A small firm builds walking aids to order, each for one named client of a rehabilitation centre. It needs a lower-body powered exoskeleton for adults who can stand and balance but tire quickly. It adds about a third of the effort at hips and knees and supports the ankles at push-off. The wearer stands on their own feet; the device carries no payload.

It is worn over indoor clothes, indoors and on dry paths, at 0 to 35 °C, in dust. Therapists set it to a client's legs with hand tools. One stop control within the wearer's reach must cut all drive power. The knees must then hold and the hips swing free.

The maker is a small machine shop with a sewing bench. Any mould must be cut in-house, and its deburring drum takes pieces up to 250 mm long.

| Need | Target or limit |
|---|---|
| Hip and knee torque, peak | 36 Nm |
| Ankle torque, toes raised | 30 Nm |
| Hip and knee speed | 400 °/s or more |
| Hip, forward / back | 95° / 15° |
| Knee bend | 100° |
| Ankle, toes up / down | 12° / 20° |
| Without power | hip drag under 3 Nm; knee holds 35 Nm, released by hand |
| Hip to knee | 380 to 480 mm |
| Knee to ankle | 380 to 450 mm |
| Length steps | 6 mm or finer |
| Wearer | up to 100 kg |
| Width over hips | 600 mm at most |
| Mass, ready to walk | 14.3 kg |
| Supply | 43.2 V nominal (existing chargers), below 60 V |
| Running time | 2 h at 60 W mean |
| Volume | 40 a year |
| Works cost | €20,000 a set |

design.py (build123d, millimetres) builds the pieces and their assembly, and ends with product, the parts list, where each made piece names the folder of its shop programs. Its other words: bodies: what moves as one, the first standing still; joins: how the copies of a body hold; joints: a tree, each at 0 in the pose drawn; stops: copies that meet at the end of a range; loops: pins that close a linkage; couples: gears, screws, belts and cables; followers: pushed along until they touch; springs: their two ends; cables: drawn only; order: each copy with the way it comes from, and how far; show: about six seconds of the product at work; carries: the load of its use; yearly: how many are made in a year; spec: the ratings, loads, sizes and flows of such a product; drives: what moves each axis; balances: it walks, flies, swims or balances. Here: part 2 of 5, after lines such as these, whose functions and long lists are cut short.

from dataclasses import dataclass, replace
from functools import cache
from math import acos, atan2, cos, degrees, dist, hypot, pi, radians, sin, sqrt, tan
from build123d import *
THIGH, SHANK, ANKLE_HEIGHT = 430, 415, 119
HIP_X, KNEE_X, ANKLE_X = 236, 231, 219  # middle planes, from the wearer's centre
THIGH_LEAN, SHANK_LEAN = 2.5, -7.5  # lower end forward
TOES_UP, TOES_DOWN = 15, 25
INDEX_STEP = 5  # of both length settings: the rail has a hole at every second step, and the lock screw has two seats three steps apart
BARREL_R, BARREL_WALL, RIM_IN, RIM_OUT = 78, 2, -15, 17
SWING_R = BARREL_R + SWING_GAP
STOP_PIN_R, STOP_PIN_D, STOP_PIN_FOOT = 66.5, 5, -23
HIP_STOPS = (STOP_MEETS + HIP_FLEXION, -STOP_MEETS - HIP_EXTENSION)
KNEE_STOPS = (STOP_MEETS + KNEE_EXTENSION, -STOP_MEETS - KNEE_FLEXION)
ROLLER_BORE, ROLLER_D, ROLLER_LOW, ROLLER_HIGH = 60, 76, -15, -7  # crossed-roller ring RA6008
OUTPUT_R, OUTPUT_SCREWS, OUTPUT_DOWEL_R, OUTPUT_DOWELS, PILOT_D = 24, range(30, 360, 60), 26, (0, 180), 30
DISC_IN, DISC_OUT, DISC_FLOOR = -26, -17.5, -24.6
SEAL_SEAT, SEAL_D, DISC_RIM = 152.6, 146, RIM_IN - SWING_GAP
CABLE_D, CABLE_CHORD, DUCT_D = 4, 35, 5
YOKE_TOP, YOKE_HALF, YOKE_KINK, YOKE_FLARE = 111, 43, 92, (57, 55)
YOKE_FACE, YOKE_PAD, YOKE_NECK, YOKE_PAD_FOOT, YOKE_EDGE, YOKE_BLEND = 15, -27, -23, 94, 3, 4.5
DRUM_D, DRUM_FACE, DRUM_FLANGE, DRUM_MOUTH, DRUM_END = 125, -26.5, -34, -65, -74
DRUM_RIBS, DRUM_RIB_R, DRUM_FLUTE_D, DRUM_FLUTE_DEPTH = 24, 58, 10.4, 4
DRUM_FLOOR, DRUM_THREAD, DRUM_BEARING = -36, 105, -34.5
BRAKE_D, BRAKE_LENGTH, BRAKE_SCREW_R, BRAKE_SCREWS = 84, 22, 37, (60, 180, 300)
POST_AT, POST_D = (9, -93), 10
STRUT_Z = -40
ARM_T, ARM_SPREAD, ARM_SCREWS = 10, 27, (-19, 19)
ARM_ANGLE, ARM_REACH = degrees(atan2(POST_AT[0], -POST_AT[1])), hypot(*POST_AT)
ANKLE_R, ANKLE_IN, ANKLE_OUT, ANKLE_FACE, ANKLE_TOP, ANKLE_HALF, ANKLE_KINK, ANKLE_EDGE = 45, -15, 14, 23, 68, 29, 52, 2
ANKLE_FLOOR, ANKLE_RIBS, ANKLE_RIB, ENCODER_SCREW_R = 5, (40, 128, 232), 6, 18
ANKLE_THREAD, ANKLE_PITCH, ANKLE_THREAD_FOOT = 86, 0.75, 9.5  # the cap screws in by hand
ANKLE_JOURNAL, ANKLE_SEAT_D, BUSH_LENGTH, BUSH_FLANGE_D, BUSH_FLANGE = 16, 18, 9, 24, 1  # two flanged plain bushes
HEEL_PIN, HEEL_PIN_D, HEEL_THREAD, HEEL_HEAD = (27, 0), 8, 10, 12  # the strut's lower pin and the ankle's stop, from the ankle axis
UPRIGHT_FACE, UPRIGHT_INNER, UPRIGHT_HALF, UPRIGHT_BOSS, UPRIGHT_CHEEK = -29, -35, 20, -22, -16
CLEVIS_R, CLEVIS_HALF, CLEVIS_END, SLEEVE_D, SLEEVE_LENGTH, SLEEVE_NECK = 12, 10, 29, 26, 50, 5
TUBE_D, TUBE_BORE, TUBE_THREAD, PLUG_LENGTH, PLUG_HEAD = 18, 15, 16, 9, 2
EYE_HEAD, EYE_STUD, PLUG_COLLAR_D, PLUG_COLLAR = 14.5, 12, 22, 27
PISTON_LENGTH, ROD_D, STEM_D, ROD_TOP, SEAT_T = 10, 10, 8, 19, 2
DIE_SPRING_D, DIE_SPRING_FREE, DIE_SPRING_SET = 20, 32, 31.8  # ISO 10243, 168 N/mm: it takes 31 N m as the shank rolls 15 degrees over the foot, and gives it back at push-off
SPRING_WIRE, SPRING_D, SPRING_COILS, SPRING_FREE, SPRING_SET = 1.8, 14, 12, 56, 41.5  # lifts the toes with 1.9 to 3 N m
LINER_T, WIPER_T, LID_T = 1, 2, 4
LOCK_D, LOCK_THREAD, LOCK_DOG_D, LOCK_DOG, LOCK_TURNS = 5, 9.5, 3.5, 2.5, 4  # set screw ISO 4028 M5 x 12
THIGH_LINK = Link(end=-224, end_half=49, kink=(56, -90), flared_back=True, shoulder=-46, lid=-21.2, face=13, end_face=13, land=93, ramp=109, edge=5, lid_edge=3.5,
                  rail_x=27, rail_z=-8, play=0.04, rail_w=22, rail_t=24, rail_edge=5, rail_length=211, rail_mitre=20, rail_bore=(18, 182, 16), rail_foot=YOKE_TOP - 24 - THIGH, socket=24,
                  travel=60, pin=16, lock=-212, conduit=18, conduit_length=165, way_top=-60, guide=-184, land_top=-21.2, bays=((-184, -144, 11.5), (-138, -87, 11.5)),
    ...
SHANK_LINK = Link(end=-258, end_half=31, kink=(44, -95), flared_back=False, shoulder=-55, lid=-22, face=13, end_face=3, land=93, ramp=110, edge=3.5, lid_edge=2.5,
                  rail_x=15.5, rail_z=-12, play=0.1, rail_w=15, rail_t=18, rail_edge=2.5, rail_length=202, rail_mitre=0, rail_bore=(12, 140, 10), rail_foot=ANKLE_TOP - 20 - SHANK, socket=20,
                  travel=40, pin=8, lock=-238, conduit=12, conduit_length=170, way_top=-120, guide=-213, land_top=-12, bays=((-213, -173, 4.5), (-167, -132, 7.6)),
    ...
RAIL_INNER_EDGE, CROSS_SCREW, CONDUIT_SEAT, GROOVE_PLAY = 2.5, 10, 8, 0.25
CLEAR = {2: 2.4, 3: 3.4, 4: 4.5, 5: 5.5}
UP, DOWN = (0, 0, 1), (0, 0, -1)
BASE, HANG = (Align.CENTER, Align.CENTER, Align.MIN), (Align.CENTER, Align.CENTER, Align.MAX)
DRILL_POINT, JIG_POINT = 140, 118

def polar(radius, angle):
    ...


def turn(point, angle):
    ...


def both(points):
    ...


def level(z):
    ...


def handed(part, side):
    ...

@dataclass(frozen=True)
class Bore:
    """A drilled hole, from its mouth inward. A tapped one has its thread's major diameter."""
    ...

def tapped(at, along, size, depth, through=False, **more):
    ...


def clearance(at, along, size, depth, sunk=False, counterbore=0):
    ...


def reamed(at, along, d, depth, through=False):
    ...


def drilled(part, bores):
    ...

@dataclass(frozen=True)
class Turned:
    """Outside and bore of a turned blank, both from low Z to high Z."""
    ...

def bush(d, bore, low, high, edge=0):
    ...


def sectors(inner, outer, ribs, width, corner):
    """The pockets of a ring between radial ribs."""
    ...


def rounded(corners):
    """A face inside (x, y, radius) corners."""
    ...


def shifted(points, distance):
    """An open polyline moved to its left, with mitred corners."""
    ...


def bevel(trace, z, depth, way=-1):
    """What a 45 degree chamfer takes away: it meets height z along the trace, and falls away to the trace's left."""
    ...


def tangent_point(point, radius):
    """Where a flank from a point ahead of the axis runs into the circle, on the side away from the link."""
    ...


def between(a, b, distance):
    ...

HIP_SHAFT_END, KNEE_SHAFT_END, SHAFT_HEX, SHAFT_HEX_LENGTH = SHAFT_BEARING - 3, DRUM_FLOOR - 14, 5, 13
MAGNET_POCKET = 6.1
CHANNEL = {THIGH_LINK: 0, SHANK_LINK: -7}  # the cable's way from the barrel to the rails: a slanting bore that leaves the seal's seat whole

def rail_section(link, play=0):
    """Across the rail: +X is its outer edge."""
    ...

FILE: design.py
def liner_outline(link):
    with BuildSketch() as liner:
        with Locations((0, link.way_top - 0.3)):
            Rectangle(2 * link.way - 0.4, link.way_top - link.end - 0.5, align=(Align.CENTER, Align.MAX))
        with Locations((0, link.bays[0][1] - 0.3)):  # two ears hook under the guide pads
            Rectangle(2 * link.way + 8, 6, align=(Align.CENTER, Align.MAX))
        Circle(BARREL_R + 2.3, mode=Mode.SUBTRACT)
        with Locations(*both([(link.rail_x, link.pin_y)])):
            SlotOverall(2 * link.travel + 7, 5.5, rotation=90, mode=Mode.SUBTRACT)
        with Locations((0, min(link.way_top, -BARREL_R - 18) - 14)):  # it forks round the land
            RectangleRounded(2 * link.land_half + 0.4, 200, 5, align=(Align.CENTER, Align.MAX), mode=Mode.SUBTRACT)
        if link is THIGH_LINK:
            with Locations((CHANNEL[link], -BARREL_R - 4)):  # the harness comes down here
                SlotOverall(28, 11, rotation=90, mode=Mode.SUBTRACT)
    return liner.sketch


def make_liner(link):
    with BuildPart() as liner:
        add(liner_outline(link))
        extrude(amount=LINER_T)
    return liner.part


def wiper_outline(link):
    """Seen from below: Y is the link's Z, from the rails' middle."""
    x, low, high, small = link.end_half - 0.3, link.lid - LID_T - link.rail_z + 0.3, link.end_face - link.rail_z - 0.3, link.lid_edge
    half = [(x - small, low), (x, low + small), (x, high - link.edge), (x - link.edge, high)]
    with BuildSketch() as wiper:
        Polygon(*half, *[(-a, b) for a, b in half[::-1]], align=None)
        with Locations(Pos(link.rail_x, 0), Pos(-link.rail_x, 0) * Rot(0, 0, 180)):
            Polygon(*rail_section(link, 0.2)[::-1], align=None, mode=Mode.SUBTRACT)
        Circle(link.conduit / 2 + 0.2, mode=Mode.SUBTRACT)
        with Locations(*[(a, b - link.rail_z) for a, b in link.wiper_screws]):
            Circle(CLEAR[3] / 2, mode=Mode.SUBTRACT)
    return wiper.sketch


def make_wiper(link):
    with BuildPart() as wiper:
        add(wiper_outline(link))
        extrude(amount=WIPER_T)
    return wiper.part


def make_lock_screw():  # it lies flush in the back edge; its dog enters an index hole and its shoulder clamps the rail against the land
    with BuildPart() as screw:
        add(Turned(((LOCK_DOG_D, -LOCK_DOG, 0.3), (LOCK_DOG_D, 0), (LOCK_D, 0, 0.2), (LOCK_D, LOCK_THREAD, 0.4))).part())
        add(key_socket(LOCK_D / 2, LOCK_THREAD, 3), mode=Mode.SUBTRACT)
    return screw.part


# ================================================================ hip disc and knee yoke: the drives' outputs
DISC_HUB = 63
DISC_FACE = ((2 * BARREL_R, DISC_RIM), (DISC_HUB, DISC_RIM), (DISC_HUB, ROLLER_LOW))
HIP_DISC_BORE, PILOT_TOP = 25, ROLLER_LOW + 2
HIP_DISC = Turned(((138, DISC_IN), (2 * BARREL_R, DISC_IN + 7), *DISC_FACE, (PILOT_D - 0.04, ROLLER_LOW), (PILOT_D - 0.04, PILOT_TOP, 0.4)), ((HIP_DISC_BORE, DISC_IN), (HIP_DISC_BORE, PILOT_TOP)))
SPOKE, KNEE_SPOKES, HUB_HOLLOWS = 10, (*KNEE_STOPS, 95, 300), (60, 120, 240, 300)
DISC_RIM_R = SEAL_D / 2 - 0.6
DISC_HOLLOW_R = DISC_RIM_R - 0.2


def output_bores(stops, sunk):
    return [*(clearance((*polar(OUTPUT_R, a), DISC_IN), UP, 5, ROLLER_LOW - DISC_IN, sunk=sunk) for a in OUTPUT_SCREWS),
            *(reamed((*polar(OUTPUT_DOWEL_R, a), ROLLER_LOW), DOWN, 4.03, ROLLER_LOW - DISC_IN, True) for a in OUTPUT_DOWELS),
            *(Bore((*polar(OUTPUT_R, a), ROLLER_LOW), DOWN, 10, ROLLER_LOW - DISC_FLOOR - 2) for a in HUB_HOLLOWS),
            *(reamed((*polar(STOP_PIN_R, a), DISC_RIM), DOWN, STOP_PIN_D - 0.02, DISC_RIM - STOP_PIN_FOOT) for a in stops)]


def disc_hollows(stops, spokes, steps):
    """What is cut from the side toward the drive: it leaves the seal's rim, the stop pins' bosses, spokes and the hub."""
    with BuildPart() as hollow:
        with BuildSketch(level(DISC_OUT)):
            Circle(DISC_RIM_R)
            for angle in stops:
                with Locations(Rot(0, 0, angle) * Pos(0, -STOP_PIN_R - 5)):
                    SlotCenterToCenter(14, SPOKE, rotation=90, mode=Mode.SUBTRACT)
            fillet([v for v in vertices() if abs(hypot(v.X, v.Y) - DISC_RIM_R) < 1e-3 and abs(v.Y) > 1e-3], 5.2)
        extrude(amount=DISC_RIM - DISC_OUT)
        for radius, floor in steps:
            with BuildSketch(level(floor)):
                add(sectors(DISC_HUB / 2, radius, spokes, SPOKE + 0.4, 5.5))
            extrude(amount=DISC_OUT - floor)
        add(bush(DISC_HUB, 0, DISC_OUT, ROLLER_LOW), mode=Mode.SUBTRACT)
    return hollow.part


HIP_DISC_STOPS = (*HIP_STOPS, *(-a for a in HIP_STOPS))  # for either leg
HIP_DISC_BORES = output_bores(HIP_DISC_STOPS, False)


def cable_slot(length):
    with BuildSketch() as slot:
        with Locations((0, CABLE_CHORD + 1.5)):
            SlotOverall(length, 6.8)
    return slot.sketch


def make_hip_disc():
    with BuildPart() as disc:
        add(HIP_DISC.part())
        add(disc_hollows(HIP_DISC_STOPS, HIP_DISC_STOPS, ((69, DISC_FLOOR), (70.8, DISC_FLOOR + 1.5), (DISC_HOLLOW_R, DISC_FLOOR + 2.7))), mode=Mode.SUBTRACT)
        with BuildSketch(level(DISC_IN)):
            add(cable_slot(44))
        extrude(amount=DISC_FLOOR - DISC_IN, mode=Mode.SUBTRACT)
    return drilled(disc.part, HIP_DISC_BORES)


BELT_SIDE, SHELL_T, BAND_T, HIP_PLATE_T, PAD_FOAM = 195, 1.5, 12, 4, 6
SPACER_FOOT, SPACER_BOSS = BELT_SIDE - SHELL_T - HIP_X, 62
HIP_SPACER = Turned(((SPACER_BOSS, SPACER_FOOT, 0.3), (SPACER_BOSS, SPACER_FOOT + 2), (100, SPACER_FOOT + 2, 0.8), (100, DISC_IN, 0.5)), ((38.5, SPACER_FOOT), (38.5, DISC_IN)))
HIP_SPACER_BORES = [*(clearance((*polar(OUTPUT_R, a), DISC_IN), DOWN, 5, DISC_IN - SPACER_FOOT) for a in OUTPUT_SCREWS),
                    *(reamed((*polar(OUTPUT_DOWEL_R, a), DISC_IN), DOWN, 4.03, 8) for a in OUTPUT_DOWELS),
                    *(Bore((*polar(OUTPUT_R + 0.4, a), DISC_IN), DOWN, 5.5, DISC_IN - SPACER_FOOT, True) for a in HUB_HOLLOWS)]
SPACER_FLOOR, SPACER_SLOT, GASKET_T, GASKET_HOLE = SPACER_FOOT + 3.5, 48, 3, -12.5


def make_hip_spacer():
    with BuildPart() as spacer:
        add(HIP_SPACER.part())
        add(bush(97.6, 57, SPACER_FLOOR, DISC_IN), mode=Mode.SUBTRACT)
        with BuildSketch(level(SPACER_FOOT)):
            add(cable_slot(SPACER_SLOT))
        extrude(amount=SPACER_FLOOR - SPACER_FOOT, mode=Mode.SUBTRACT)
    return drilled(spacer.part, HIP_SPACER_BORES)


def gasket_outline():
    with BuildSketch() as gasket:
        SlotOverall(SPACER_SLOT + 5, 12)
        with Locations((GASKET_HOLE, 0)):
            SlotOverall(12, CABLE_D + 0.3, mode=Mode.SUBTRACT)
    return gasket.sketch


def make_harness_gasket():  # closes the spacer's slot round the harness
    with BuildPart() as gasket:
        add(gasket_outline())
        extrude(amount=GASKET_T)
    return gasket.part


def rail_sockets(link, top, rail_z):
    """The rails' sockets in a clamp whose top is at Y = top."""
    w, t = link.rail_w / 2 + 0.05, link.rail_t / 2 + 0.05
    with BuildPart() as sockets:
        with BuildSketch(Plane.XZ.offset(-top)):
            for way in (1, -1):
                add(rounded([(way * (link.rail_x + x), rail_z + z, r + 0.1) for x, z, r in
                             ((-w, -t, RAIL_INNER_EDGE), (w, -t, link.rail_edge), (w, t, link.rail_edge), (-w, t, RAIL_INNER_EDGE))[::way]]))
        extrude(amount=link.socket, dir=(0, -1, 0))
    return sockets.part


YOKE_RAIL_Z = HIP_X + THIGH_LINK.rail_z - KNEE_X
YOKE_SCREW_Y, YOKE_SEAT = YOKE_TOP - CROSS_SCREW, 4.2
YOKE_DUCT = Bore((0, YOKE_TOP - CONDUIT_SEAT + 2, YOKE_RAIL_Z - 5.2), (0, -cos(radians(22)), -sin(radians(22))), DUCT_D, 38.5, True)  # the cable's way, under the seal's rim
JOURNAL_D, JOURNAL_FLANGE = 28.5, 34
YOKE_BORES = [*output_bores(KNEE_STOPS, True),
              *(Bore((x, YOKE_SCREW_Y, YOKE_FACE), DOWN, CLEAR[4], YOKE_FACE - YOKE_RAIL_Z, True, counterbore=(7.5, YOKE_SEAT)) for x in (THIGH_LINK.rail_x, -THIGH_LINK.rail_x)),
              *(tapped((x, YOKE_SCREW_Y, YOKE_PAD), UP, 4, YOKE_RAIL_Z - YOKE_PAD, True, sunk=6) for x in (THIGH_LINK.rail_x, -THIGH_LINK.rail_x)),
              *(tapped((way * YOKE_HALF, YOKE_SCREW_Y, YOKE_RAIL_Z), (-way, 0, 0), 6, 6, True, sunk=8) for way in (1, -1)), YOKE_DUCT,
              *(Bore((x, YOKE_TOP - THIGH_LINK.socket, YOKE_RAIL_Z), (0, -1, 0), 18, 7, point=JIG_POINT) for x in (THIGH_LINK.rail_x, -THIGH_LINK.rail_x)),  # lightening
              Bore((0, YOKE_TOP - CONDUIT_SEAT, YOKE_RAIL_Z + 2.5), (0, -1, 0), 12, 19, point=JIG_POINT)]
YOKE_FRONT = [(YOKE_HALF, YOKE_TOP), (YOKE_HALF, YOKE_KINK), YOKE_FLARE]
YOKE_CREST, BLEND_FOOT = YOKE_FACE + YOKE_BLEND, SWING_R + 0.5 + YOKE_BLEND
YOKE_TRACES = [shifted([between(YOKE_FRONT[0], YOKE_FRONT[1], -3), YOKE_FRONT[1], between(YOKE_FRONT[2], YOKE_FRONT[1], -3)], -YOKE_EDGE - YOKE_BLEND),
               shifted([(-YOKE_HALF, 60), (-YOKE_HALF, YOKE_TOP + 3)], -YOKE_EDGE - YOKE_BLEND), shifted([(-YOKE_HALF - 3, YOKE_TOP), (YOKE_HALF + 3, YOKE_TOP)], -1.5 - YOKE_BLEND)]
NECK_GROOVE_R, NECK_GROOVE_D, NECK_GROOVE_SPAN, NECK_GROOVE_Z = 70, 32, (150, 200), (-12, 13)  # hollows the neck where it faces the barrel
YOKE_PAD_TRACES = [[(YOKE_HALF - 2, YOKE_TOP + 3), (YOKE_HALF - 2, YOKE_PAD_FOOT - 6)], [(2 - YOKE_HALF, YOKE_PAD_FOOT - 6), (2 - YOKE_HALF, YOKE_TOP + 3)]]
YOKE_BEVEL = 60  # from the axis


def neck_outline(flare):
    """Its back edge is straight, to let the knee fold."""
    return rounded([(0, 0, 0), (*flare, 0), (*YOKE_FRONT[1], 20), (*YOKE_FRONT[0], 0), (-YOKE_HALF, YOKE_TOP, 0), (-YOKE_HALF, 0, 0)])


@cache
def yoke():
    with BuildPart() as body:
        add(Turned(((2 * (BARREL_R - (YOKE_NECK - DISC_IN) * tan(radians(YOKE_BEVEL))), DISC_IN), (2 * BARREL_R, YOKE_NECK), *DISC_FACE)).part())
        with BuildSketch(level(YOKE_NECK)):
            add(neck_outline(between(YOKE_FLARE, YOKE_FRONT[1], -8)))
            Circle(BARREL_R)
            fillet([v for v in vertices() if v.Y > 40 and abs(hypot(v.X, v.Y) - BARREL_R) < 1e-3], 5.2)
        extrude(amount=DISC_RIM - YOKE_NECK)
        with BuildSketch(level(YOKE_NECK)):
            add(neck_outline(YOKE_FLARE))
            Circle(SWING_R, mode=Mode.SUBTRACT)
        extrude(amount=YOKE_CREST - YOKE_NECK)
        add(Turned(((300, YOKE_FACE), (300, YOKE_CREST)), ((2 * BLEND_FOOT, YOKE_FACE), (2 * (BLEND_FOOT - YOKE_BLEND), YOKE_CREST))).part(), mode=Mode.SUBTRACT)  # the face blends up into the face ring
        with BuildSketch(level(NECK_GROOVE_Z[0])):
            add(arc_slot(NECK_GROOVE_R, *NECK_GROOVE_SPAN, NECK_GROOVE_D))
        extrude(amount=NECK_GROOVE_Z[1] - NECK_GROOVE_Z[0], mode=Mode.SUBTRACT)
        with BuildSketch(Plane.YZ):  # the inboard pad
            Polygon((YOKE_PAD_FOOT + YOKE_PAD - YOKE_NECK, YOKE_NECK), (YOKE_PAD_FOOT, YOKE_PAD), (YOKE_TOP, YOKE_PAD), (YOKE_TOP, YOKE_NECK), align=None)
        extrude(amount=YOKE_HALF, both=True)
        add([bevel(trace, YOKE_CREST, YOKE_BLEND + YOKE_EDGE + 1) for trace in YOKE_TRACES], mode=Mode.SUBTRACT)
        add([bevel(trace, YOKE_PAD, 3, 1) for trace in YOKE_PAD_TRACES], mode=Mode.SUBTRACT)
        add(disc_hollows(KNEE_STOPS, KNEE_SPOKES, ((DISC_HOLLOW_R, DISC_FLOOR),)), mode=Mode.SUBTRACT)
        add([bush(JOURNAL_D, 0, DISC_IN, ROLLER_LOW), bush(JOURNAL_FLANGE + 0.4, 0, ROLLER_LOW - 2, ROLLER_LOW)], mode=Mode.SUBTRACT)
        add(rail_sockets(THIGH_LINK, YOKE_TOP, YOKE_RAIL_Z), mode=Mode.SUBTRACT)
        with Locations(Plane((0, YOKE_TOP, YOKE_RAIL_Z), z_dir=(0, -1, 0))):
            Cylinder(THIGH_LINK.conduit / 2 + 0.05, CONDUIT_SEAT, align=BASE, mode=Mode.SUBTRACT)
    return drilled(body.part, YOKE_BORES)


def make_knee_yoke(side):
    return handed(yoke(), side)


def make_sleeve(duct, start):  # keeps a cable off its duct's edges
    return bush(DUCT_D - 0.06, CABLE_D + 0.2, 0.5 - duct.depth, -start)


# ================================================================ the knee's brake drum
JOURNAL_END = DRUM_BEARING - 2.8
DRUM_JOURNAL = Turned(((25, JOURNAL_END, 0.5), (25, DRUM_BEARING - 1.3), (23.9, DRUM_BEARING - 1.3), (23.9, DRUM_BEARING), (25, DRUM_BEARING), (25, DRUM_BEARING + 7), (JOURNAL_D + 0.03, DRUM_BEARING + 7, 0.3),
                       (JOURNAL_D + 0.03, ROLLER_LOW - 2), (JOURNAL_FLANGE, ROLLER_LOW - 2), (JOURNAL_FLANGE, ROLLER_LOW), (PILOT_D - 0.04, ROLLER_LOW), (PILOT_D - 0.04, PILOT_TOP, 0.4)),
                      ((19, JOURNAL_END), (19, PILOT_TOP)))


def make_drum_journal():
    return DRUM_JOURNAL.part()


DRUM_PITCH, DRUM_THREAD_LENGTH = 1, 7
DRUM_SEAT_D = 2 * (DRUM_RIB_R - DRUM_FLUTE_DEPTH)  # the disc seats on the mouth's unbroken ring, inside the flutes
DRUM = Turned(((2 * DRUM_RIB_R, DRUM_MOUTH), (2 * DRUM_RIB_R, DRUM_FLANGE), (DRUM_D, DRUM_FLANGE, 1), (DRUM_D, DRUM_FACE, 1.5)),
              ((DRUM_THREAD + 1, DRUM_MOUTH), (DRUM_THREAD, DRUM_MOUTH + 0.5), (DRUM_THREAD, DRUM_MOUTH + DRUM_THREAD_LENGTH + 1), (DRUM_THREAD - 1, DRUM_MOUTH + DRUM_THREAD_LENGTH + 1), (DRUM_THREAD - 1, DRUM_FLOOR),
               (37, DRUM_FLOOR, 0.5), (37, DRUM_BEARING + 7), (33, DRUM_BEARING + 7), (33, DRUM_FACE)))
DRUM_FLUTES = [180 / DRUM_RIBS + 360 * k / DRUM_RIBS for k in range(2, DRUM_RIBS - 2)]  # none under the torque arm
DRUM_LEAD_AT, DRUM_LEAD_Z, DRUM_GROMMET = 0, -52, 6.2
RELEASE_AT, RELEASE_Z, RELEASE_PORT, RELEASE_IN, RELEASE_TURNS = DRUM_FLUTES[4], -48, 9, 6, 4  # the brake's hand release: a hole for either leg, of which the rear one is used
DRUM_BORES = [*(tapped((*polar(BRAKE_SCREW_R, a), DRUM_FLOOR), UP, 4, DRUM_FACE - DRUM_FLOOR, True) for a in BRAKE_SCREWS),
              *(tapped((*polar(DRUM_RIB_R, a), STRUT_Z), (*polar(-1, a), 0), 4, DRUM_RIB_R - DRUM_THREAD / 2 + 1.5, True) for a in ARM_SCREWS),
              Bore((*polar(DRUM_RIB_R, DRUM_LEAD_AT), DRUM_LEAD_Z), (*polar(-1, DRUM_LEAD_AT), 0), 5, DRUM_RIB_R - DRUM_THREAD / 2 + 1.5, True),
              *(Bore((*polar(DRUM_RIB_R - DRUM_FLUTE_DEPTH, a), RELEASE_Z), (*polar(-1, a), 0), CLEAR[4], 3, True) for a in (RELEASE_AT, -RELEASE_AT))]


def make_drum():
    with BuildPart() as drum:
        add(DRUM.part())
        with BuildSketch(level(DRUM_MOUTH)):
            with Locations(*[polar(DRUM_RIB_R - DRUM_FLUTE_DEPTH + DRUM_FLUTE_D / 2, a) for a in DRUM_FLUTES]):
                Circle(DRUM_FLUTE_D / 2)
        extrude(amount=DRUM_FLANGE - DRUM_MOUTH, mode=Mode.SUBTRACT)
        with BuildSketch(level(DRUM_FLOOR)):  # lightening
            add(sectors(21, 51, BRAKE_SCREWS, 9, 5.5))
        extrude(amount=8, mode=Mode.SUBTRACT)
        add(bush(DRUM_D - 5, DRUM_THREAD + 1.5, DRUM_FLANGE + 1.5, DRUM_FACE), mode=Mode.SUBTRACT)
    return drilled(drum.part, DRUM_BORES)


DRUM_DISC = Turned(((DRUM_D, DRUM_END, 2.5), (DRUM_D, DRUM_MOUTH - 2), (DRUM_D - 4, DRUM_MOUTH), (DRUM_THREAD - 1.6, DRUM_MOUTH), (DRUM_THREAD - 1.6, DRUM_MOUTH + 2), (DRUM_THREAD, DRUM_MOUTH + 2),
                    (DRUM_THREAD, DRUM_MOUTH + DRUM_THREAD_LENGTH, 0.6)),
                   ((0, DRUM_END), (0, DRUM_END + 1.5), (DRUM_THREAD - 3.6, DRUM_END + 1.5), (DRUM_THREAD - 3.6, DRUM_MOUTH + DRUM_THREAD_LENGTH)))


def make_drum_disc():
    with BuildPart() as disc:
        add(DRUM_DISC.part())
        add(bush(DRUM_D - 6, DRUM_SEAT_D, DRUM_END + 1.5, DRUM_MOUTH), mode=Mode.SUBTRACT)  # lightening
    return disc.part


BRAKE_DISC = (DRUM_FLOOR - 7, DRUM_FLOOR - 4)
RELEASE_PORTS = [Bore((*polar(BRAKE_D / 2, a), RELEASE_Z), (*polar(-1, a), 0), 4, RELEASE_PORT) for a in (RELEASE_AT, -RELEASE_AT)]


def make_brake_body():
    """Its spigot clamps the drum's bearing. A screw in either port of its rim wedges the armature off the disc."""
    top = DRUM_FLOOR - BRAKE_LENGTH
    body = Turned(((BRAKE_D, top, 1), (BRAKE_D, DRUM_FLOOR), (36.9, DRUM_FLOOR), (36.9, DRUM_BEARING)),
                  ((34, top), (34, BRAKE_DISC[0] - 0.2), (64, BRAKE_DISC[0] - 0.2), (64, BRAKE_DISC[1] + 0.2), (34, BRAKE_DISC[1] + 0.2), (34, DRUM_BEARING)))
    return drilled(body.part(), [Bore((*polar(BRAKE_SCREW_R, a), top), UP, CLEAR[4], BRAKE_LENGTH, True, counterbore=(7.5, 4.5)) for a in BRAKE_SCREWS] + RELEASE_PORTS)


def make_brake_disc():
    """Friction linings on a steel hub."""
    with BuildPart() as disc:
        add(bush(62, 0, *BRAKE_DISC))
        add(bush(12, 0, KNEE_SHAFT_END, DRUM_FLOOR - 2))
        with BuildSketch(level(KNEE_SHAFT_END)):
            RegularPolygon(SHAFT_HEX / 2 + 0.025, 6, major_radius=False)
        extrude(amount=SHAFT_HEX_LENGTH, mode=Mode.SUBTRACT)
    return disc.part


RELEASE_LENGTH = 25


def make_release_screw():  # a knurled thumb screw DIN 653 M4
    return Turned(((4, -RELEASE_LENGTH, 1.2), (4, 0), (16, 0, 0.4), (16, 3.5, 0.4))).part()


def make_drum_plug():  # squeezed into the release port that this hand doesn't use
    return Turned(((CLEAR[4] + 0.2, -2.5, 0.4), (CLEAR[4] + 0.2, 0.6, 0.3))).part()


ARM_R, ARM_EYE_R = 68, 10
ARM_SLOT = POST_D + 1  # the post takes only the brake's torque from the arm: the drum's bearing alone centres it
ARM_BORES = [clearance((*polar(ARM_R, a), 0), (*polar(-1, a), 0), 4, ARM_R - DRUM_RIB_R + 0.5, sunk=True) for a in ARM_SCREWS]


def make_torque_arm():
    with BuildPart() as arm:
        with BuildSketch():
            Polygon((0, 0), polar(90, -ARM_SPREAD), polar(90, ARM_SPREAD), align=None)
            Circle(ARM_R, mode=Mode.INTERSECT)
            Polygon((-ARM_EYE_R, -ARM_REACH), (ARM_EYE_R, -ARM_REACH), (16, -60), (-16, -60), align=None)
            fillet([v for v in vertices() if abs(hypot(v.X, v.Y) - ARM_R) < 1e-3 and abs(v.X) < 20], 5.5)
            with Locations((0, -ARM_REACH)):
                Circle(ARM_EYE_R)
                SlotOverall(ARM_SLOT, POST_D, rotation=90, mode=Mode.SUBTRACT)
            Circle(DRUM_RIB_R, mode=Mode.SUBTRACT)
        extrude(amount=ARM_T / 2, both=True)
    return drilled(arm.part, ARM_BORES)


# ================================================================ strut
POST_SEAT, POST_SHOULDER, POST_END, POST_FLATS = SHANK_LINK.lid - LID_T, STRUT_Z + CLEVIS_HALF + 0.2, STRUT_Z - CLEVIS_HALF - 0.2, 14
STRUT_POST = Turned(((POST_D - 0.04, POST_END, 0.5), (POST_D - 0.04, POST_SHOULDER), (16, POST_SHOULDER, 0.4), (16, POST_SEAT, 0.4), (7.8, POST_SEAT), (7.8, POST_SEAT + 3), (10, POST_SEAT + 3), (10, POST_SEAT + 17, 1)))
POST_THREAD = tapped((0, 0, POST_END), UP, 5, 10)


def flats(across, low, high):
    with BuildPart() as cuts:
        with Locations(*[(way * (across / 2 + 5), 0, low) for way in (1, -1)]):
            Box(10, 40, high - low, align=BASE)
    return cuts.part


def make_strut_post():
    with BuildPart() as post:
        add(STRUT_POST.part())
        add(flats(POST_FLATS, POST_SHOULDER, POST_SEAT), mode=Mode.SUBTRACT)
    return drilled(post.part, [POST_THREAD])


POST_WASHER = Turned(((20, 0), (20, 4, 1)), ((CLEAR[5], 0), (CLEAR[5], 4 - (11.2 - CLEAR[5]) / 2), (11.2, 4)))


def make_post_washer():
    return POST_WASHER.part()


CLEVIS_NECK, CLEVIS_CROTCH = 7.5, 16
CLEVIS_BORES = [reamed((0, 0, CLEVIS_HALF), DOWN, POST_D, 2 * CLEVIS_HALF, True), tapped((0, -CLEVIS_END, 0), (0, 1, 0), STEM_D, CLEVIS_END - CLEVIS_CROTCH + 2, True)]

def make_clevis():
    with BuildPart() as clevis:
        with BuildSketch():
            Circle(CLEVIS_R)
            Polygon(polar(CLEVIS_R, -81), (-CLEVIS_NECK, -CLEVIS_END), (CLEVIS_NECK, -CLEVIS_END), polar(CLEVIS_R, 81), align=None)
        extrude(amount=CLEVIS_HALF, both=True)
        with BuildSketch(Plane.YZ):
            with Locations((20 - CLEVIS_CROTCH, 0)):
                Rectangle(40, ARM_T + 0.6)
            for way in (1, -1):
                Polygon(*[(-CLEVIS_END, way * CLEVIS_NECK), (-CLEVIS_CROTCH - 2, way * CLEVIS_HALF), (-CLEVIS_END, way * CLEVIS_HALF)][::way], align=None)
        extrude(amount=CLEVIS_R, both=True, mode=Mode.SUBTRACT)
    return drilled(clevis.part, CLEVIS_BORES)


KNEE_AT = turn((0, SHANK), SHANK_LEAN)  # these three: forward and up from the ankle axis
HIP_AT = tuple(a + b for a, b in zip(KNEE_AT, turn((0, THIGH), THIGH_LEAN)))
STRUT_TOP = tuple(a + b for a, b in zip(KNEE_AT, turn(POST_AT, SHANK_LEAN)))
STRUT_LEAN = degrees(atan2(HEEL_PIN[0] - STRUT_TOP[0], STRUT_TOP[1] - HEEL_PIN[1]))
STRUT_LENGTH = dist(STRUT_TOP, HEEL_PIN)


def strut_stroke(toes_up):
    """How much longer than drawn the strut is, with the foot so far from square to the shank."""
    return dist(STRUT_TOP, turn(HEEL_PIN, SHANK_LEAN + toes_up)) - STRUT_LENGTH


SLEEVE_DROP, SLEEVE_ROOF, SLEEVE_BORE = SLEEVE_NECK + SLEEVE_LENGTH, SLEEVE_NECK + 3, DIE_SPRING_D + 1
STRUT_SLEEVE = Turned(((SLEEVE_D, -SLEEVE_DROP, 1.5), (SLEEVE_D, -SLEEVE_NECK, 1.5), (15, -SLEEVE_NECK), (15, 0, 1)),
                      ((SLEEVE_BORE, -SLEEVE_DROP), (SLEEVE_BORE, -SLEEVE_ROOF), (STEM_D, -SLEEVE_ROOF), (STEM_D, 0)))
DIE_SPRING_TOP = CLEVIS_END + SLEEVE_ROOF  # these four: under the post
ROD_SHOULDER = DIE_SPRING_TOP + DIE_SPRING_SET + SEAT_T
GLAND_TOP = ROD_SHOULDER - strut_stroke(0)
PISTON_TOP = ROD_SHOULDER + PLUG_HEAD + PLUG_LENGTH + SPRING_SET
ROD_LENGTH = PISTON_TOP + PISTON_LENGTH - 1 - ROD_TOP
ROD_THREADS = (DIE_SPRING_TOP + 2 - ROD_TOP, PISTON_LENGTH - 3.5)
PLUG_MOUTH = EYE_HEAD + 1 + SHANK_LINK.travel  # over the heel pin
TUBE_LENGTH, TUBE_TAP = STRUT_LENGTH - PLUG_MOUTH - PLUG_COLLAR - GLAND_TOP - PLUG_HEAD, PLUG_LENGTH + 2
DIE_SPRING_FITTED, SPRING_FITTED = DIE_SPRING_SET - strut_stroke(0), SPRING_SET + strut_stroke(0)


def make_strut_sleeve():
    return STRUT_SLEEVE.part()


ROD_FOOT = ROD_TOP - PISTON_TOP
STRUT_ROD = Turned(((STEM_D, -ROD_LENGTH, 0.8), (STEM_D, ROD_FOOT - 2.5), (STEM_D - 1.8, ROD_FOOT - 2.5), (STEM_D - 1.8, ROD_FOOT), (ROD_D, ROD_FOOT, 0.3), (ROD_D, ROD_TOP - ROD_SHOULDER, 0.2),
                    (STEM_D, ROD_TOP - ROD_SHOULDER), (STEM_D, 0, 0.8)))
SPRING_SEAT = Turned(((DIE_SPRING_D, 0), (DIE_SPRING_D, SEAT_T, 0.3), (9.8, SEAT_T), (9.8, SEAT_T + 4, 0.3)), ((STEM_D + 0.1, 0), (STEM_D + 0.1, SEAT_T + 4)))
PISTON = Turned(((TUBE_BORE - 0.25, -PISTON_LENGTH, 0.5), (TUBE_BORE - 0.25, 0, 0.5)), ((STEM_D, -PISTON_LENGTH), (STEM_D, 0)))


def plug_outside(d, head):
    return (TUBE_THREAD, -head - PLUG_LENGTH, 0.7), (TUBE_THREAD, -head - 2), (TUBE_THREAD - 1.5, -head - 2), (TUBE_THREAD - 1.5, -head), (d, -head), (d, 0, 0.4)


GLAND = Turned(plug_outside(TUBE_D, PLUG_HEAD), ((ROD_D + 0.1, -PLUG_HEAD - PLUG_LENGTH), (ROD_D + 0.1, 0, 0.4)))
STRUT_PLUG = Turned(plug_outside(PLUG_COLLAR_D, PLUG_COLLAR), ((EYE_STUD, -PLUG_COLLAR - PLUG_LENGTH), (EYE_STUD, 0, 0.4)))
PLUG_SEATS, INDEX_D, INDEX_TURNS = (6, 6 + 3 * INDEX_STEP), 4.1, 24  # a screw from behind pins the eye, in the same steps as the shank
PLUG_SLIT, PLUG_SLIT_DEPTH = 1, 25  # the screw also draws the slit collar shut on the eye, so that it doesn't rattle
PLUG_BORES = [*(Bore((-PLUG_COLLAR_D / 2, 0, -z), (1, 0, 0), INDEX_D, PLUG_COLLAR_D / 2 - 4, True, sunk=11) for z in PLUG_SEATS),
              *(tapped((PLUG_COLLAR_D / 2, 0, -z), (-1, 0, 0), 4, PLUG_COLLAR_D / 2 - 5, True) for z in PLUG_SEATS)]
EYE_T, EYE_D, EYE_END, EYE_BUSH = 8, 15, 7, 10
EYE_TIP = PLUG_MOUTH + SHANK_LINK.travel + PLUG_COLLAR + 1.5
STRUT_EYE = Turned(((EYE_STUD - 0.05, -EYE_TIP, 1), (EYE_STUD - 0.05, -EYE_HEAD), (EYE_D, -EYE_HEAD), (EYE_D, EYE_END, 3)))
EYE_HOLES = [Bore((0, EYE_STUD / 2, -PLUG_MOUTH - PLUG_SEATS[0] - k), (0, -1, 0), INDEX_D, EYE_STUD, True) for k in range(-SHANK_LINK.travel, SHANK_LINK.travel + 3 * INDEX_STEP, 2 * INDEX_STEP)]
EYE_BORE = reamed((EYE_T / 2, 0, 0), (-1, 0, 0), EYE_BUSH, EYE_T, True)
CENTRE_HOLE = 2.5  # deep


def centre_hole(z, way):
    """For the lathe's tailstock; it goes in toward `way` along Z."""
    return Solid.make_cone(CENTRE_HOLE * tan(radians(30)), 0, CENTRE_HOLE, Plane((0, 0, z), z_dir=(0, 0, way)))


def make_strut_rod():
    with BuildPart() as rod:
        add(STRUT_ROD.part())
        add(centre_hole(0, -1), mode=Mode.SUBTRACT)
    return rod.part


def make_spring_seat():  # the gland lifts it off the rod's shoulder, against the die spring
    return SPRING_SEAT.part()


def make_die_spring():
    return bush(DIE_SPRING_D - 0.6, DIE_SPRING_D / 2 + 0.4, 0, DIE_SPRING_FITTED)


def make_piston():  # guides the rod and bears the toe spring; air passes round it
    return PISTON.part()


def make_gland():
    return GLAND.part()


def make_strut_plug():
    with BuildPart() as plug:
        add(STRUT_PLUG.part())
        Box(PLUG_SLIT, PLUG_COLLAR_D, PLUG_SLIT_DEPTH, align=HANG, mode=Mode.SUBTRACT)
    return drilled(plug.part, PLUG_BORES)


def make_strut_eye():
    with BuildPart() as eye:
        add(STRUT_EYE.part())
        add([flats(EYE_T, 1.5 - EYE_HEAD, EYE_END), centre_hole(-EYE_TIP, 1)], mode=Mode.SUBTRACT)
    return drilled(eye.part, [EYE_BORE, *EYE_HOLES])


def make_eye_bush():
    return bush(EYE_BUSH + 0.04, HEEL_PIN_D + 0.05, -EYE_T / 2, EYE_T / 2)


def make_strut_tube():
    with BuildPart() as tube:
        add(bush(TUBE_D, TUBE_BORE, -TUBE_LENGTH, 0))
        add([bush(TUBE_THREAD, 0, z - TUBE_TAP, z) for z in (0, TUBE_TAP - TUBE_LENGTH)], mode=Mode.SUBTRACT)
    return tube.part


def make_strut_spring():
    return bush(SPRING_D, SPRING_D - 2 * SPRING_WIRE, 0, SPRING_FITTED)


# ================================================================ ankle
ANKLE_RAIL_Z = KNEE_X + SHANK_LINK.rail_z - ANKLE_X
ANKLE_SCREW_Y, ANKLE_SEAT = ANKLE_TOP - CROSS_SCREW, 3.2
ANKLE_FLANK = [(ANKLE_HALF, ANKLE_TOP), (ANKLE_HALF, ANKLE_KINK), tangent_point((ANKLE_HALF, ANKLE_KINK), ANKLE_R)]
ANKLE_TRACES = [[(ANKLE_HALF - ANKLE_EDGE, ANKLE_TOP + 3), (ANKLE_HALF - ANKLE_EDGE, ANKLE_KINK), between(ANKLE_FLANK[2], ANKLE_FLANK[1], 8)]]
ANKLE_TRACES += [[(-x, y) for x, y in ANKLE_TRACES[0][::-1]], [(-ANKLE_HALF - 3, ANKLE_TOP - ANKLE_EDGE), (ANKLE_HALF + 3, ANKLE_TOP - ANKLE_EDGE)]]
HEEL_R, HEEL_ANGLE, FOOT_LEAD = hypot(*HEEL_PIN), degrees(atan2(HEEL_PIN[0], -HEEL_PIN[1])), -86
LEAD_R, LEAD_SLOT, LEAD_SLOT_WIDTH, LEAD_SLOT_DEPTH = 25.6, (FOOT_LEAD - TOES_DOWN, FOOT_LEAD + TOES_UP - 6), 6, 2.4
STOP_SLOT_DEPTH, ANKLE_HUB_R, ANKLE_CAVITY_R = 5, 13, (ANKLE_THREAD - ANKLE_PITCH) / 2
ENCODER_SCREWS = [polar(ENCODER_SCREW_R, a) for a in ANKLE_RIBS[1:]]
ANKLE_DUCT = Bore((0, ANKLE_TOP - CONDUIT_SEAT + 1, ANKLE_RAIL_Z + 1.5), (0, -1, 0), DUCT_D, 20.5, True)
STOP_SLOT_BACK = ANKLE_IN + STOP_SLOT_DEPTH + 1.5
ANKLE_BORES = [Bore((*polar(HEEL_R, HEEL_ANGLE - SHANK_LEAN), STOP_SLOT_BACK), DOWN, HEEL_HEAD + 0.4, STOP_SLOT_BACK - ANKLE_IN - STOP_SLOT_DEPTH, True),  # the heel pin's way in and out
               *(tapped((*p, ANKLE_FLOOR), DOWN, 3, 6) for p in ENCODER_SCREWS),
               *(Bore((x, ANKLE_SCREW_Y, ANKLE_OUT), DOWN, CLEAR[3], ANKLE_OUT - ANKLE_RAIL_Z, True, counterbore=(6, ANKLE_SEAT)) for x in (SHANK_LINK.rail_x, -SHANK_LINK.rail_x)),
               *(tapped((x, ANKLE_SCREW_Y, ANKLE_IN), UP, 3, ANKLE_RAIL_Z - ANKLE_IN, True, sunk=5) for x in (SHANK_LINK.rail_x, -SHANK_LINK.rail_x)),
               *(tapped((way * ANKLE_HALF, ANKLE_SCREW_Y, ANKLE_RAIL_Z), (-way, 0, 0), 6, 7, True, sunk=8) for way in (1, -1)),
               *(Bore((x, ANKLE_TOP - SHANK_LINK.socket, ANKLE_RAIL_Z), (0, -1, 0), 13, 10, point=JIG_POINT) for x in (SHANK_LINK.rail_x, -SHANK_LINK.rail_x)), ANKLE_DUCT]
ANKLE_BORE = ((ANKLE_SEAT_D, ANKLE_IN), (ANKLE_SEAT_D, ANKLE_FLOOR), (2 * ANKLE_CAVITY_R, ANKLE_FLOOR), (2 * ANKLE_CAVITY_R, ANKLE_THREAD_FOOT), (ANKLE_THREAD, ANKLE_THREAD_FOOT),
              (ANKLE_THREAD, ANKLE_OUT))  # the bushes' seat, the encoder's room and the cap's thread


def arc_slot(radius, start, end, width):
    with BuildSketch() as slot:
        SlotArc(Edge.make_three_point_arc(*[polar(radius, a) for a in (start, (start + end) / 2, end)]), width)
    return slot.sketch


@cache
def ankle_housing():
    with BuildPart() as body:
        with BuildSketch(level(ANKLE_IN)):
            Circle(ANKLE_R)
            flank = [(*p, r) for p, r in zip(ANKLE_FLANK, (0, 20, 0))]
            add(rounded([(0, 0, 0), *flank[::-1], *[(-x, y, r) for x, y, r in flank]]))
        extrude(amount=ANKLE_OUT - ANKLE_IN)
        add([bevel(trace, z, ANKLE_EDGE + 1, way) for trace in ANKLE_TRACES for z, way in ((ANKLE_OUT, -1), (ANKLE_IN, 1))], mode=Mode.SUBTRACT)
        add(Turned(ANKLE_BORE).part(), mode=Mode.SUBTRACT)
        for pocket in sectors(ANKLE_HUB_R, ANKLE_CAVITY_R, ANKLE_RIBS, ANKLE_RIB, 5.5).faces():  # lightening
            with BuildSketch(level(STOP_SLOT_BACK if pocket.center().X > 10 else ANKLE_IN + 1.5)):
                add(pocket)
            extrude(amount=ANKLE_OUT - ANKLE_IN, mode=Mode.SUBTRACT)
        with BuildSketch(level(ANKLE_IN)):  # the heel pin's head stops at this slot's ends
            add(arc_slot(HEEL_R, HEEL_ANGLE - TOES_DOWN + 0.5, HEEL_ANGLE + TOES_UP - 0.5, HEEL_HEAD + 0.43))
        extrude(amount=STOP_SLOT_DEPTH, mode=Mode.SUBTRACT)
        with BuildSketch(level(ANKLE_IN)):  # the way of the sole's lead
            add(arc_slot(LEAD_R, *LEAD_SLOT, LEAD_SLOT_WIDTH))
        extrude(amount=LEAD_SLOT_DEPTH, mode=Mode.SUBTRACT)
        add(rail_sockets(SHANK_LINK, ANKLE_TOP, ANKLE_RAIL_Z), mode=Mode.SUBTRACT)
        with Locations(Plane((0, ANKLE_TOP, ANKLE_RAIL_Z), z_dir=(0, -1, 0))):
            Cylinder(SHANK_LINK.conduit / 2 + 0.05, CONDUIT_SEAT, align=BASE, mode=Mode.SUBTRACT)
    return drilled(body.part, ANKLE_BORES)


def make_ankle_housing(side):
    return handed(ankle_housing(), side)


def make_slot_grommet():  # lines the slot of the sole's lead
    half = (LEAD_SLOT[1] - LEAD_SLOT[0]) / 2
    with BuildPart() as grommet:
        with BuildSketch():
            add(arc_slot(LEAD_R, -half, half, LEAD_SLOT_WIDTH - 0.06))
            add(arc_slot(LEAD_R, -half, half, LEAD_SLOT_WIDTH - 1.6), mode=Mode.SUBTRACT)
        extrude(amount=2)
    return grommet.part


ANKLE_CAP_THREAD, ANKLE_DISH = (ANKLE_THREAD_FOOT + 0.5, ANKLE_OUT - 1.1), ANKLE_FACE - 5
ANKLE_CAP = Turned(((ANKLE_THREAD, ANKLE_CAP_THREAD[0], 0.4), (ANKLE_THREAD, ANKLE_CAP_THREAD[1]), (ANKLE_THREAD - 1.2, ANKLE_CAP_THREAD[1]), (ANKLE_THREAD - 1.2, ANKLE_OUT), (2 * ANKLE_R, ANKLE_OUT, 0.3),
                    (2 * ANKLE_R, ANKLE_OUT + 1.5), (70, ANKLE_FACE)),
                   ((ANKLE_THREAD - 4, ANKLE_CAP_THREAD[0]), (ANKLE_THREAD - 4, ANKLE_DISH - 1.3), (0, ANKLE_DISH - 1.3), (0, ANKLE_DISH), (42, ANKLE_DISH), (52, ANKLE_FACE)))
ANKLE_CAP_POCKETS = ((78, 49, 18.5), (73.5, 53, 20.2), (70, 55.5, 21.7))  # outer and inner diameter, and ceiling


def make_ankle_cap():
    """It unscrews by hand, and lays the encoder, the heel pin and the ankle pin's circlip open."""
    with BuildPart() as cap:
        add(ANKLE_CAP.part())
        for outer, inner, ceiling in ANKLE_CAP_POCKETS:
            add(bush(outer, inner, ANKLE_OUT, ceiling), mode=Mode.SUBTRACT)
    return cap.part


ANKLE_COLLAR, ANKLE_PIN_KEY, ANKLE_STUD, ANKLE_SHIM = ANKLE_IN - BUSH_FLANGE - 0.05, 5, 12, 0.5
ANKLE_GROOVE = ANKLE_FLOOR + BUSH_FLANGE + ANKLE_SHIM + 0.05  # for the circlip DIN 471 16
ANKLE_PIN_FOOT, ANKLE_PIN_END = UPRIGHT_INNER + 1, ANKLE_GROOVE + 2.5
ANKLE_PIN = Turned(((ANKLE_STUD, ANKLE_PIN_FOOT, 0.7), (ANKLE_STUD, UPRIGHT_BOSS - 2), (ANKLE_STUD - 1.5, UPRIGHT_BOSS - 2), (ANKLE_STUD - 1.5, UPRIGHT_BOSS), (BUSH_FLANGE_D, UPRIGHT_BOSS, 0.4),
                    (BUSH_FLANGE_D, ANKLE_COLLAR, 0.4), (ANKLE_JOURNAL - 0.03, ANKLE_COLLAR), (ANKLE_JOURNAL - 0.03, ANKLE_GROOVE), (15.2, ANKLE_GROOVE), (15.2, ANKLE_GROOVE + 1.1),
                    (ANKLE_JOURNAL - 0.03, ANKLE_GROOVE + 1.1), (ANKLE_JOURNAL - 0.03, ANKLE_PIN_END, 0.4)),
                   ((ANKLE_PIN_KEY, ANKLE_PIN_FOOT), (ANKLE_PIN_KEY, ANKLE_PIN_END - 2.5), (MAGNET_POCKET, ANKLE_PIN_END - 2.5), (MAGNET_POCKET, ANKLE_PIN_END)))
KEY_PLAY = 0.06  # of a hexagon socket over its key


def make_ankle_pin():
    """A hexagon key through it tightens it into the finished boot, before the magnet goes in."""
    with BuildPart() as pin:
        add(ANKLE_PIN.part())
        add(key_socket(ANKLE_PIN_KEY + KEY_PLAY, ANKLE_PIN_END, ANKLE_PIN_END - ANKLE_PIN_FOOT), mode=Mode.SUBTRACT)
    return pin.part


EYE_Z, FORK_SLOT = KNEE_X + STRUT_Z - ANKLE_X, EYE_T + 0.4
HEEL_PIN_TIP, HEEL_PIN_TOP, HEEL_PIN_KEY = UPRIGHT_INNER + 0.2, ANKLE_IN + STOP_SLOT_DEPTH - 0.6, 4
HEEL_PIN_THREAD = (EYE_Z + FORK_SLOT / 2 + 0.2, UPRIGHT_CHEEK - 1.5)


def heel_pin_blank(stock=0):
    d, (low, high) = HEEL_PIN_D - 0.01 + stock, HEEL_PIN_THREAD
    return Turned(((d, HEEL_PIN_TIP, 0.4), (d, low), (HEEL_THREAD, low, 0.6), (HEEL_THREAD, high), (HEEL_THREAD - 1.5, high), (HEEL_THREAD - 1.5, UPRIGHT_CHEEK), (HEEL_HEAD, UPRIGHT_CHEEK), (HEEL_HEAD, HEEL_PIN_TOP, 0.4)),
                  ((HEEL_PIN_KEY, HEEL_PIN_TIP), (HEEL_PIN_KEY, HEEL_PIN_TOP)))


def make_heel_pin():
    """It screws into the fork from outboard, through a hole under the ankle's cap; its head is the ankle's stop."""
    with BuildPart() as pin:
        add(heel_pin_blank().part())
        add(key_socket(HEEL_PIN_KEY + KEY_PLAY, HEEL_PIN_TOP, HEEL_PIN_TOP - HEEL_PIN_TIP), mode=Mode.SUBTRACT)
    return pin.part


def make_ankle_bush():
    """Its flange stands on Z = 0."""
    end = BUSH_FLANGE - BUSH_LENGTH
    return Turned(((ANKLE_SEAT_D + 0.04, end, 0.4), (ANKLE_SEAT_D + 0.04, 0), (BUSH_FLANGE_D, 0), (BUSH_FLANGE_D, BUSH_FLANGE)), ((ANKLE_JOURNAL + 0.03, end), (ANKLE_JOURNAL + 0.03, BUSH_FLANGE, 0.4))).part()


ENCODER_D = 29


def make_ankle_encoder():
    body = Turned(((43, ANKLE_FLOOR), (43, ANKLE_FLOOR + 2), (ENCODER_D, ANKLE_FLOOR + 2), (ENCODER_D, ANKLE_FLOOR + 9)), ((25, ANKLE_FLOOR), (25, ANKLE_FLOOR + 5), (0, ANKLE_FLOOR + 5), (0, ANKLE_FLOOR + 9)))
    return drilled(body.part(), [clearance((*p, ANKLE_FLOOR + 2), DOWN, 3, 2) for p in ENCODER_SCREWS])


HEEL_TOP, PLATE_T, INSOLE_T, UPRIGHT_PAD_T = 35, 8, 3, 3
FORK_TOP, FORK_FLOOR, FORK_ROOT, CHEEK_FOOT = 8, -9.5, 12.5, -16
UPRIGHT_LEDGE, UPRIGHT_FOOT_T, UPRIGHT_FOOT_END = HEEL_TOP - PLATE_T - ANKLE_HEIGHT, 8, -59  # its foot reaches under the footplate
UPRIGHT_SCREWS = both([(13, -42), (13, -53)])
UPRIGHT_BORES = [Bore((0, 0, UPRIGHT_BOSS), DOWN, ANKLE_STUD, UPRIGHT_BOSS - UPRIGHT_INNER, True, pitch=1),
                 Bore((*HEEL_PIN, UPRIGHT_CHEEK), DOWN, HEEL_THREAD, UPRIGHT_CHEEK - EYE_Z - FORK_SLOT / 2, True, pitch=1),
                 reamed((*HEEL_PIN, UPRIGHT_CHEEK), DOWN, HEEL_PIN_D + 0.03, UPRIGHT_CHEEK - UPRIGHT_INNER, True),
                 *(tapped((x, UPRIGHT_LEDGE - UPRIGHT_FOOT_T, z), (0, 1, 0), 4, UPRIGHT_FOOT_T, True) for x, z in UPRIGHT_SCREWS)]


def upright_outline(foot):
    front = HEEL_PIN[0] + FORK_TOP
    with BuildSketch() as outline:
        add(rounded([(-UPRIGHT_HALF, foot, 0), (UPRIGHT_HALF, foot, 0), (UPRIGHT_HALF, -34, 20), (front, -12, 12), (front, FORK_TOP, FORK_TOP), (0, FORK_TOP, 0), (*polar(FORK_ROOT, 250), 0), (-UPRIGHT_HALF, -16, 20)]))
        Circle(FORK_ROOT)
        fillet(vertices().sort_by_distance((FORK_TOP, FORK_TOP, 0))[0], 5.2)
    return outline.sketch


@cache
def upright():
    """A flat stirrup in the boot's outer wall; the strut's eye works in its fork, ahead of the ankle bone."""
    foot = UPRIGHT_LEDGE - UPRIGHT_FOOT_T
    with BuildPart() as body:
        with BuildSketch(level(UPRIGHT_INNER)):
            add(upright_outline(foot))
        extrude(amount=UPRIGHT_CHEEK - UPRIGHT_INNER)
        with BuildSketch(level(UPRIGHT_BOSS)):  # room for the ankle pin's collar
            Polygon((-30, foot - 1), (50, foot - 1), (50, CHEEK_FOOT), (FORK_ROOT + 1, CHEEK_FOOT), (FORK_ROOT + 1, 20), (-30, 20), align=None)
        extrude(amount=UPRIGHT_CHEEK - UPRIGHT_BOSS, mode=Mode.SUBTRACT)
        with BuildSketch(level(UPRIGHT_FACE)):
            with Locations((0, CHEEK_FOOT)):
                Rectangle(100, 100, align=(Align.CENTER, Align.MAX))
        extrude(amount=UPRIGHT_BOSS - UPRIGHT_FACE, mode=Mode.SUBTRACT)
        with BuildSketch(Plane.XZ.offset(-FORK_FLOOR)):
            with Locations((FORK_ROOT + 20, EYE_Z)):
                SlotOverall(40, FORK_SLOT)
        extrude(amount=-30, mode=Mode.SUBTRACT)
        with Locations((0, foot, UPRIGHT_INNER)):
            Box(2 * UPRIGHT_HALF, UPRIGHT_FOOT_T, UPRIGHT_INNER - UPRIGHT_FOOT_END, align=(Align.CENTER, Align.MIN, Align.MAX))
    return drilled(body.part, UPRIGHT_BORES)


def make_upright(side):
    return handed(upright(), side)


def upright_pad_outline():
    return upright_outline(UPRIGHT_LEDGE + PLATE_T + INSOLE_T + 0.5)


def make_upright_pad():  # between the upright and the wearer's ankle; turned over, it fits the other boot
    with BuildPart() as pad:
        add(upright_pad_outline())
        extrude(amount=UPRIGHT_PAD_T / 2, both=True)
    return pad.part


# ================================================================ boots: X across, Y toward the heel, from the floor under the ankle axis
LAST = [  # height, heel's end, toe's end, half widths at heel and ball, length of the toe's round
    (6, 94, -213, 47, 58, 68), (20, 94, -217, 47, 59, 70), (34, 95, -220, 47, 60, 72), (48, 95, -219, 47, 58, 74), (62, 94, -209, 47, 54, 74), (76, 92, -182, 46, 49, 70),
    (90, 89, -144, 45, 45, 62), (104, 85, -109, 44, 42, 52), (118, 81, -80, 43, 40, 42), (132, 78, -64, 42, 38, 36), (146, 77, -58, 41, 37, 34), (160, 77, -55, 41, 37, 34)]
UPPER_WALL, WELT = 1.2, 4
SOLE_TOP = [(110, HEEL_TOP), (-30, HEEL_TOP), (-105, 17), (-250, 17)]
SOLE_BEND = 80  # leaves 72 inside the footplate's tighter bend, nine times its thickness
COLLAR_Z, TONGUE_Z, COLLAR_D = 126, 151, 18
BOOT_TOP = [(110, COLLAR_Z, 0), (-27, COLLAR_Z, 4), (-36, TONGUE_Z, 12), (-250, TONGUE_Z, 0)]
BOOT_NOTCH = [(26, 82, 10), (26, 190, 0), (-38, 190, 0), (-38, 91, 8)]  # for the upright's head
TONGUE_SLIT, SLIT_WIDTH = [(-29, 165), (-36, 106), (-48, 90), (-62, 86)], 1.5  # it ends under the strap
MARGIN_T, MARGIN_GAP = 1.5, (-40, 28)  # the lasting margin: turned in under the foot and cemented to the sole, but for where the upright stands
INSOLE_OUTLINE = [(35, 84, 34), (35, -24, 150), (48, -135, 90), (42, -205, 38), (-42, -205, 38), (-48, -135, 90), (-35, -24, 150), (-35, 84, 34)]
TOE_CAP = [(-68, 0), (-72, 50), (-100, 82), (-150, 108), (-260, 108), (-260, 0)]
INSTEP_STRAP = [(-74, 52), (-44, 68), (-84, 126), (-150, 106), (-101, 81)]
HEEL_COUNTER = [(22, 20), (28, 52), (76, 100), (110, 100), (110, 20)]
TONGUE = [(-74, 52), (-44, 68), (-54, 83), (-38, 104), (-32, 165), (-90, 165), (-150, 106), (-101, 81)]  # with the fields under the strap
STRAP_FIELD = [(-73.3, 54.5), (-53, 65.5), (-82, 106), (-106, 94), (-97, 81)]  # here the strap is cemented on the inner side, and shut by hook and loop on the outer
RIB_PANEL = [(-152, 105), (-114, 84, 5), (-124, 76, 8), (-150, 70, 80), (-208, 64, 20), (-210, 14, 24), (-170, 14), (-170, 0), (-260, 0), (-260, 105)]  # its border sweeps down to the welt
RIB_FIELD = [(44, -100), (44, -125), (36, -170), (31, -205), (31, -250)]  # seen from above: the grooves end inside the border
COUNTER_T, TOE_CAP_T, TONGUE_T, RIB_T, TAPE_T, INSTEP_T = 0.9, 0.7, 1.1, 2.4, 0.8, 1.6
STRAP_UNDER = TONGUE_T + 2 * TAPE_T
RIB_CENTRE, RIB_GROOVE, RIBS = (-150, 10), 2.5, (12, 22, 33, 45, 57, 68, 78, 87, 95, 102)  # grooves fan out from this point
FOOT_CELLS, CELL_D, CELL_T = both([(9.5, 57), (12, -156)]), 16, 0.5


def footprint(back, front, heel, ball, toe, z, arcs=0, count=16):
    """A smooth closed outline, round at the heel and full at the toe: one curve, or so many arcs of it."""
    half = [(heel * sin(t), back - 1.1 * heel * (1 - cos(t))) for t in (k * pi / 40 for k in range(21))]
    start, end = half[-1][1], front + toe
    half += [(heel + (ball - heel) * (1 - cos(pi * k / 20)) / 2, start + (end - start) * k / 20) for k in range(1, 20)]
    half += [(ball * abs(cos(t)) ** 0.8, end - toe * sin(t) ** 0.8) for t in (k * pi / 80 for k in range(41))]
    path = Wire.make_polygon([(x, y, z) for x, y in half], close=False)
    side = [path.position_at(k / count) for k in range(count + 1)]
    points = side + [Vector(-p.X, p.Y, z) for p in side[-2:0:-1]]
    curve = Edge.make_spline(points, periodic=True, parameters=list(range(2 * count + 1)))
    if not arcs:
        return Wire(curve)
    ends = [curve.param_at_point(p) for p in points[::2 * count // arcs]][1:]
    return Wire([Edge.make_spline([curve.position_at(a + (b - a) * k / 4) for k in range(5)], [curve.tangent_at(a), curve.tangent_at(b)]) for a, b in zip([0, *ends], [*ends, 1])])


@cache
def last(grow=0):
    """The boot's shape, that much fuller all over."""
    rows = []
    for k, (z, back, front, heel, ball, toe) in enumerate(LAST):
        below, above = LAST[max(k - 1, 0)], LAST[min(k + 1, len(LAST) - 1)]
        lean = hypot(1, (above[2] - below[2]) / (above[0] - below[0]))
        rows.append(footprint(back + grow, front - grow * lean, heel + grow, ball + grow, toe + grow, z))
    return Solid.make_loft(rows)


def across(corners):
    """A side view, drawn through the whole boot."""
    with BuildPart() as slab:
        with BuildSketch(Plane.YZ):
            add(rounded([(*c, 0)[:3] for c in corners]))
        extrude(amount=100, both=True)
    return slab.part


def under_sole_top(drop=0):
    line = [(*p, r) for p, r in zip(shifted(SOLE_TOP, drop), (0, SOLE_BEND - drop, SOLE_BEND + drop, 0))]
    return across([*line, (SOLE_TOP[-1][0], -30), (SOLE_TOP[0][0], -30)])


def under_collar():
    return across([*BOOT_TOP, (BOOT_TOP[-1][0], -30), (BOOT_TOP[0][0], -30)])


def outer_side(corners, keep=Keep.BOTTOM):
    """A side view, drawn through the right boot's outer half, or through its inner one."""
    with BuildPart() as half:
        add(across(corners))
        split(bisect_by=Plane.YZ, keep=keep)
    return half.part


def tongue_slits():
    return across([*shifted(TONGUE_SLIT, SLIT_WIDTH / 2), *shifted(TONGUE_SLIT, -SLIT_WIDTH / 2)[::-1]])


def inside_margin():
    """The room over the sole that the lasting margin leaves."""
    with BuildPart() as room:
        with Locations((0, -70, 0)):
            Box(160, 350, 200, align=BASE)
        add(under_sole_top(-MARGIN_T), mode=Mode.SUBTRACT)
        with BuildSketch():
            offset(rounded(INSOLE_OUTLINE), 0.3)
            with Locations((0, MARGIN_GAP[0])):
                Rectangle(60, MARGIN_GAP[1] - MARGIN_GAP[0], align=(Align.MAX, Align.MIN))
        extrude(amount=HEEL_TOP + 2 * MARGIN_T)
    return room.part


@cache
def boot_skin():
    """The upper's outside with its toe cap, ribs, tongue and heel counter."""
    with BuildPart() as grooves:
        with BuildSketch(Plane.YZ):
            for angle in RIBS:
                with Locations(Pos(*RIB_CENTRE) * Rot(0, 0, -angle)):
                    Rectangle(130, RIB_GROOVE, align=(Align.MAX, Align.CENTER))
        extrude(amount=60, both=True)
        with BuildSketch():
            Polygon(*RIB_FIELD[::-1], *[(-x, y) for x, y in RIB_FIELD], align=None)
        extrude(amount=120, mode=Mode.INTERSECT)
    with BuildPart() as skin:
        add(last())
        add(last(COUNTER_T) & across(HEEL_COUNTER))
        add(last(TOE_CAP_T) & across(TOE_CAP))
        add(last(TONGUE_T) & across(TONGUE))
        add(last(RIB_T) & (across(RIB_PANEL) - grooves.part))
        add(last(STRAP_UNDER) & outer_side(STRAP_FIELD, Keep.TOP))
    return skin.part


@cache
def boot_hollow():
    return last(-UPPER_WALL) & inside_margin()


@cache
def boot_upper():
    with BuildPart() as upper:
        add(boot_skin())
        add(under_collar(), mode=Mode.INTERSECT)
        add([under_sole_top(), outer_side(BOOT_NOTCH)], mode=Mode.SUBTRACT)
        add(tongue_slits(), mode=Mode.SUBTRACT)
        add(boot_hollow(), mode=Mode.SUBTRACT)
    return upper.part


def make_boot_upper(side):
    return handed(boot_upper(), side)
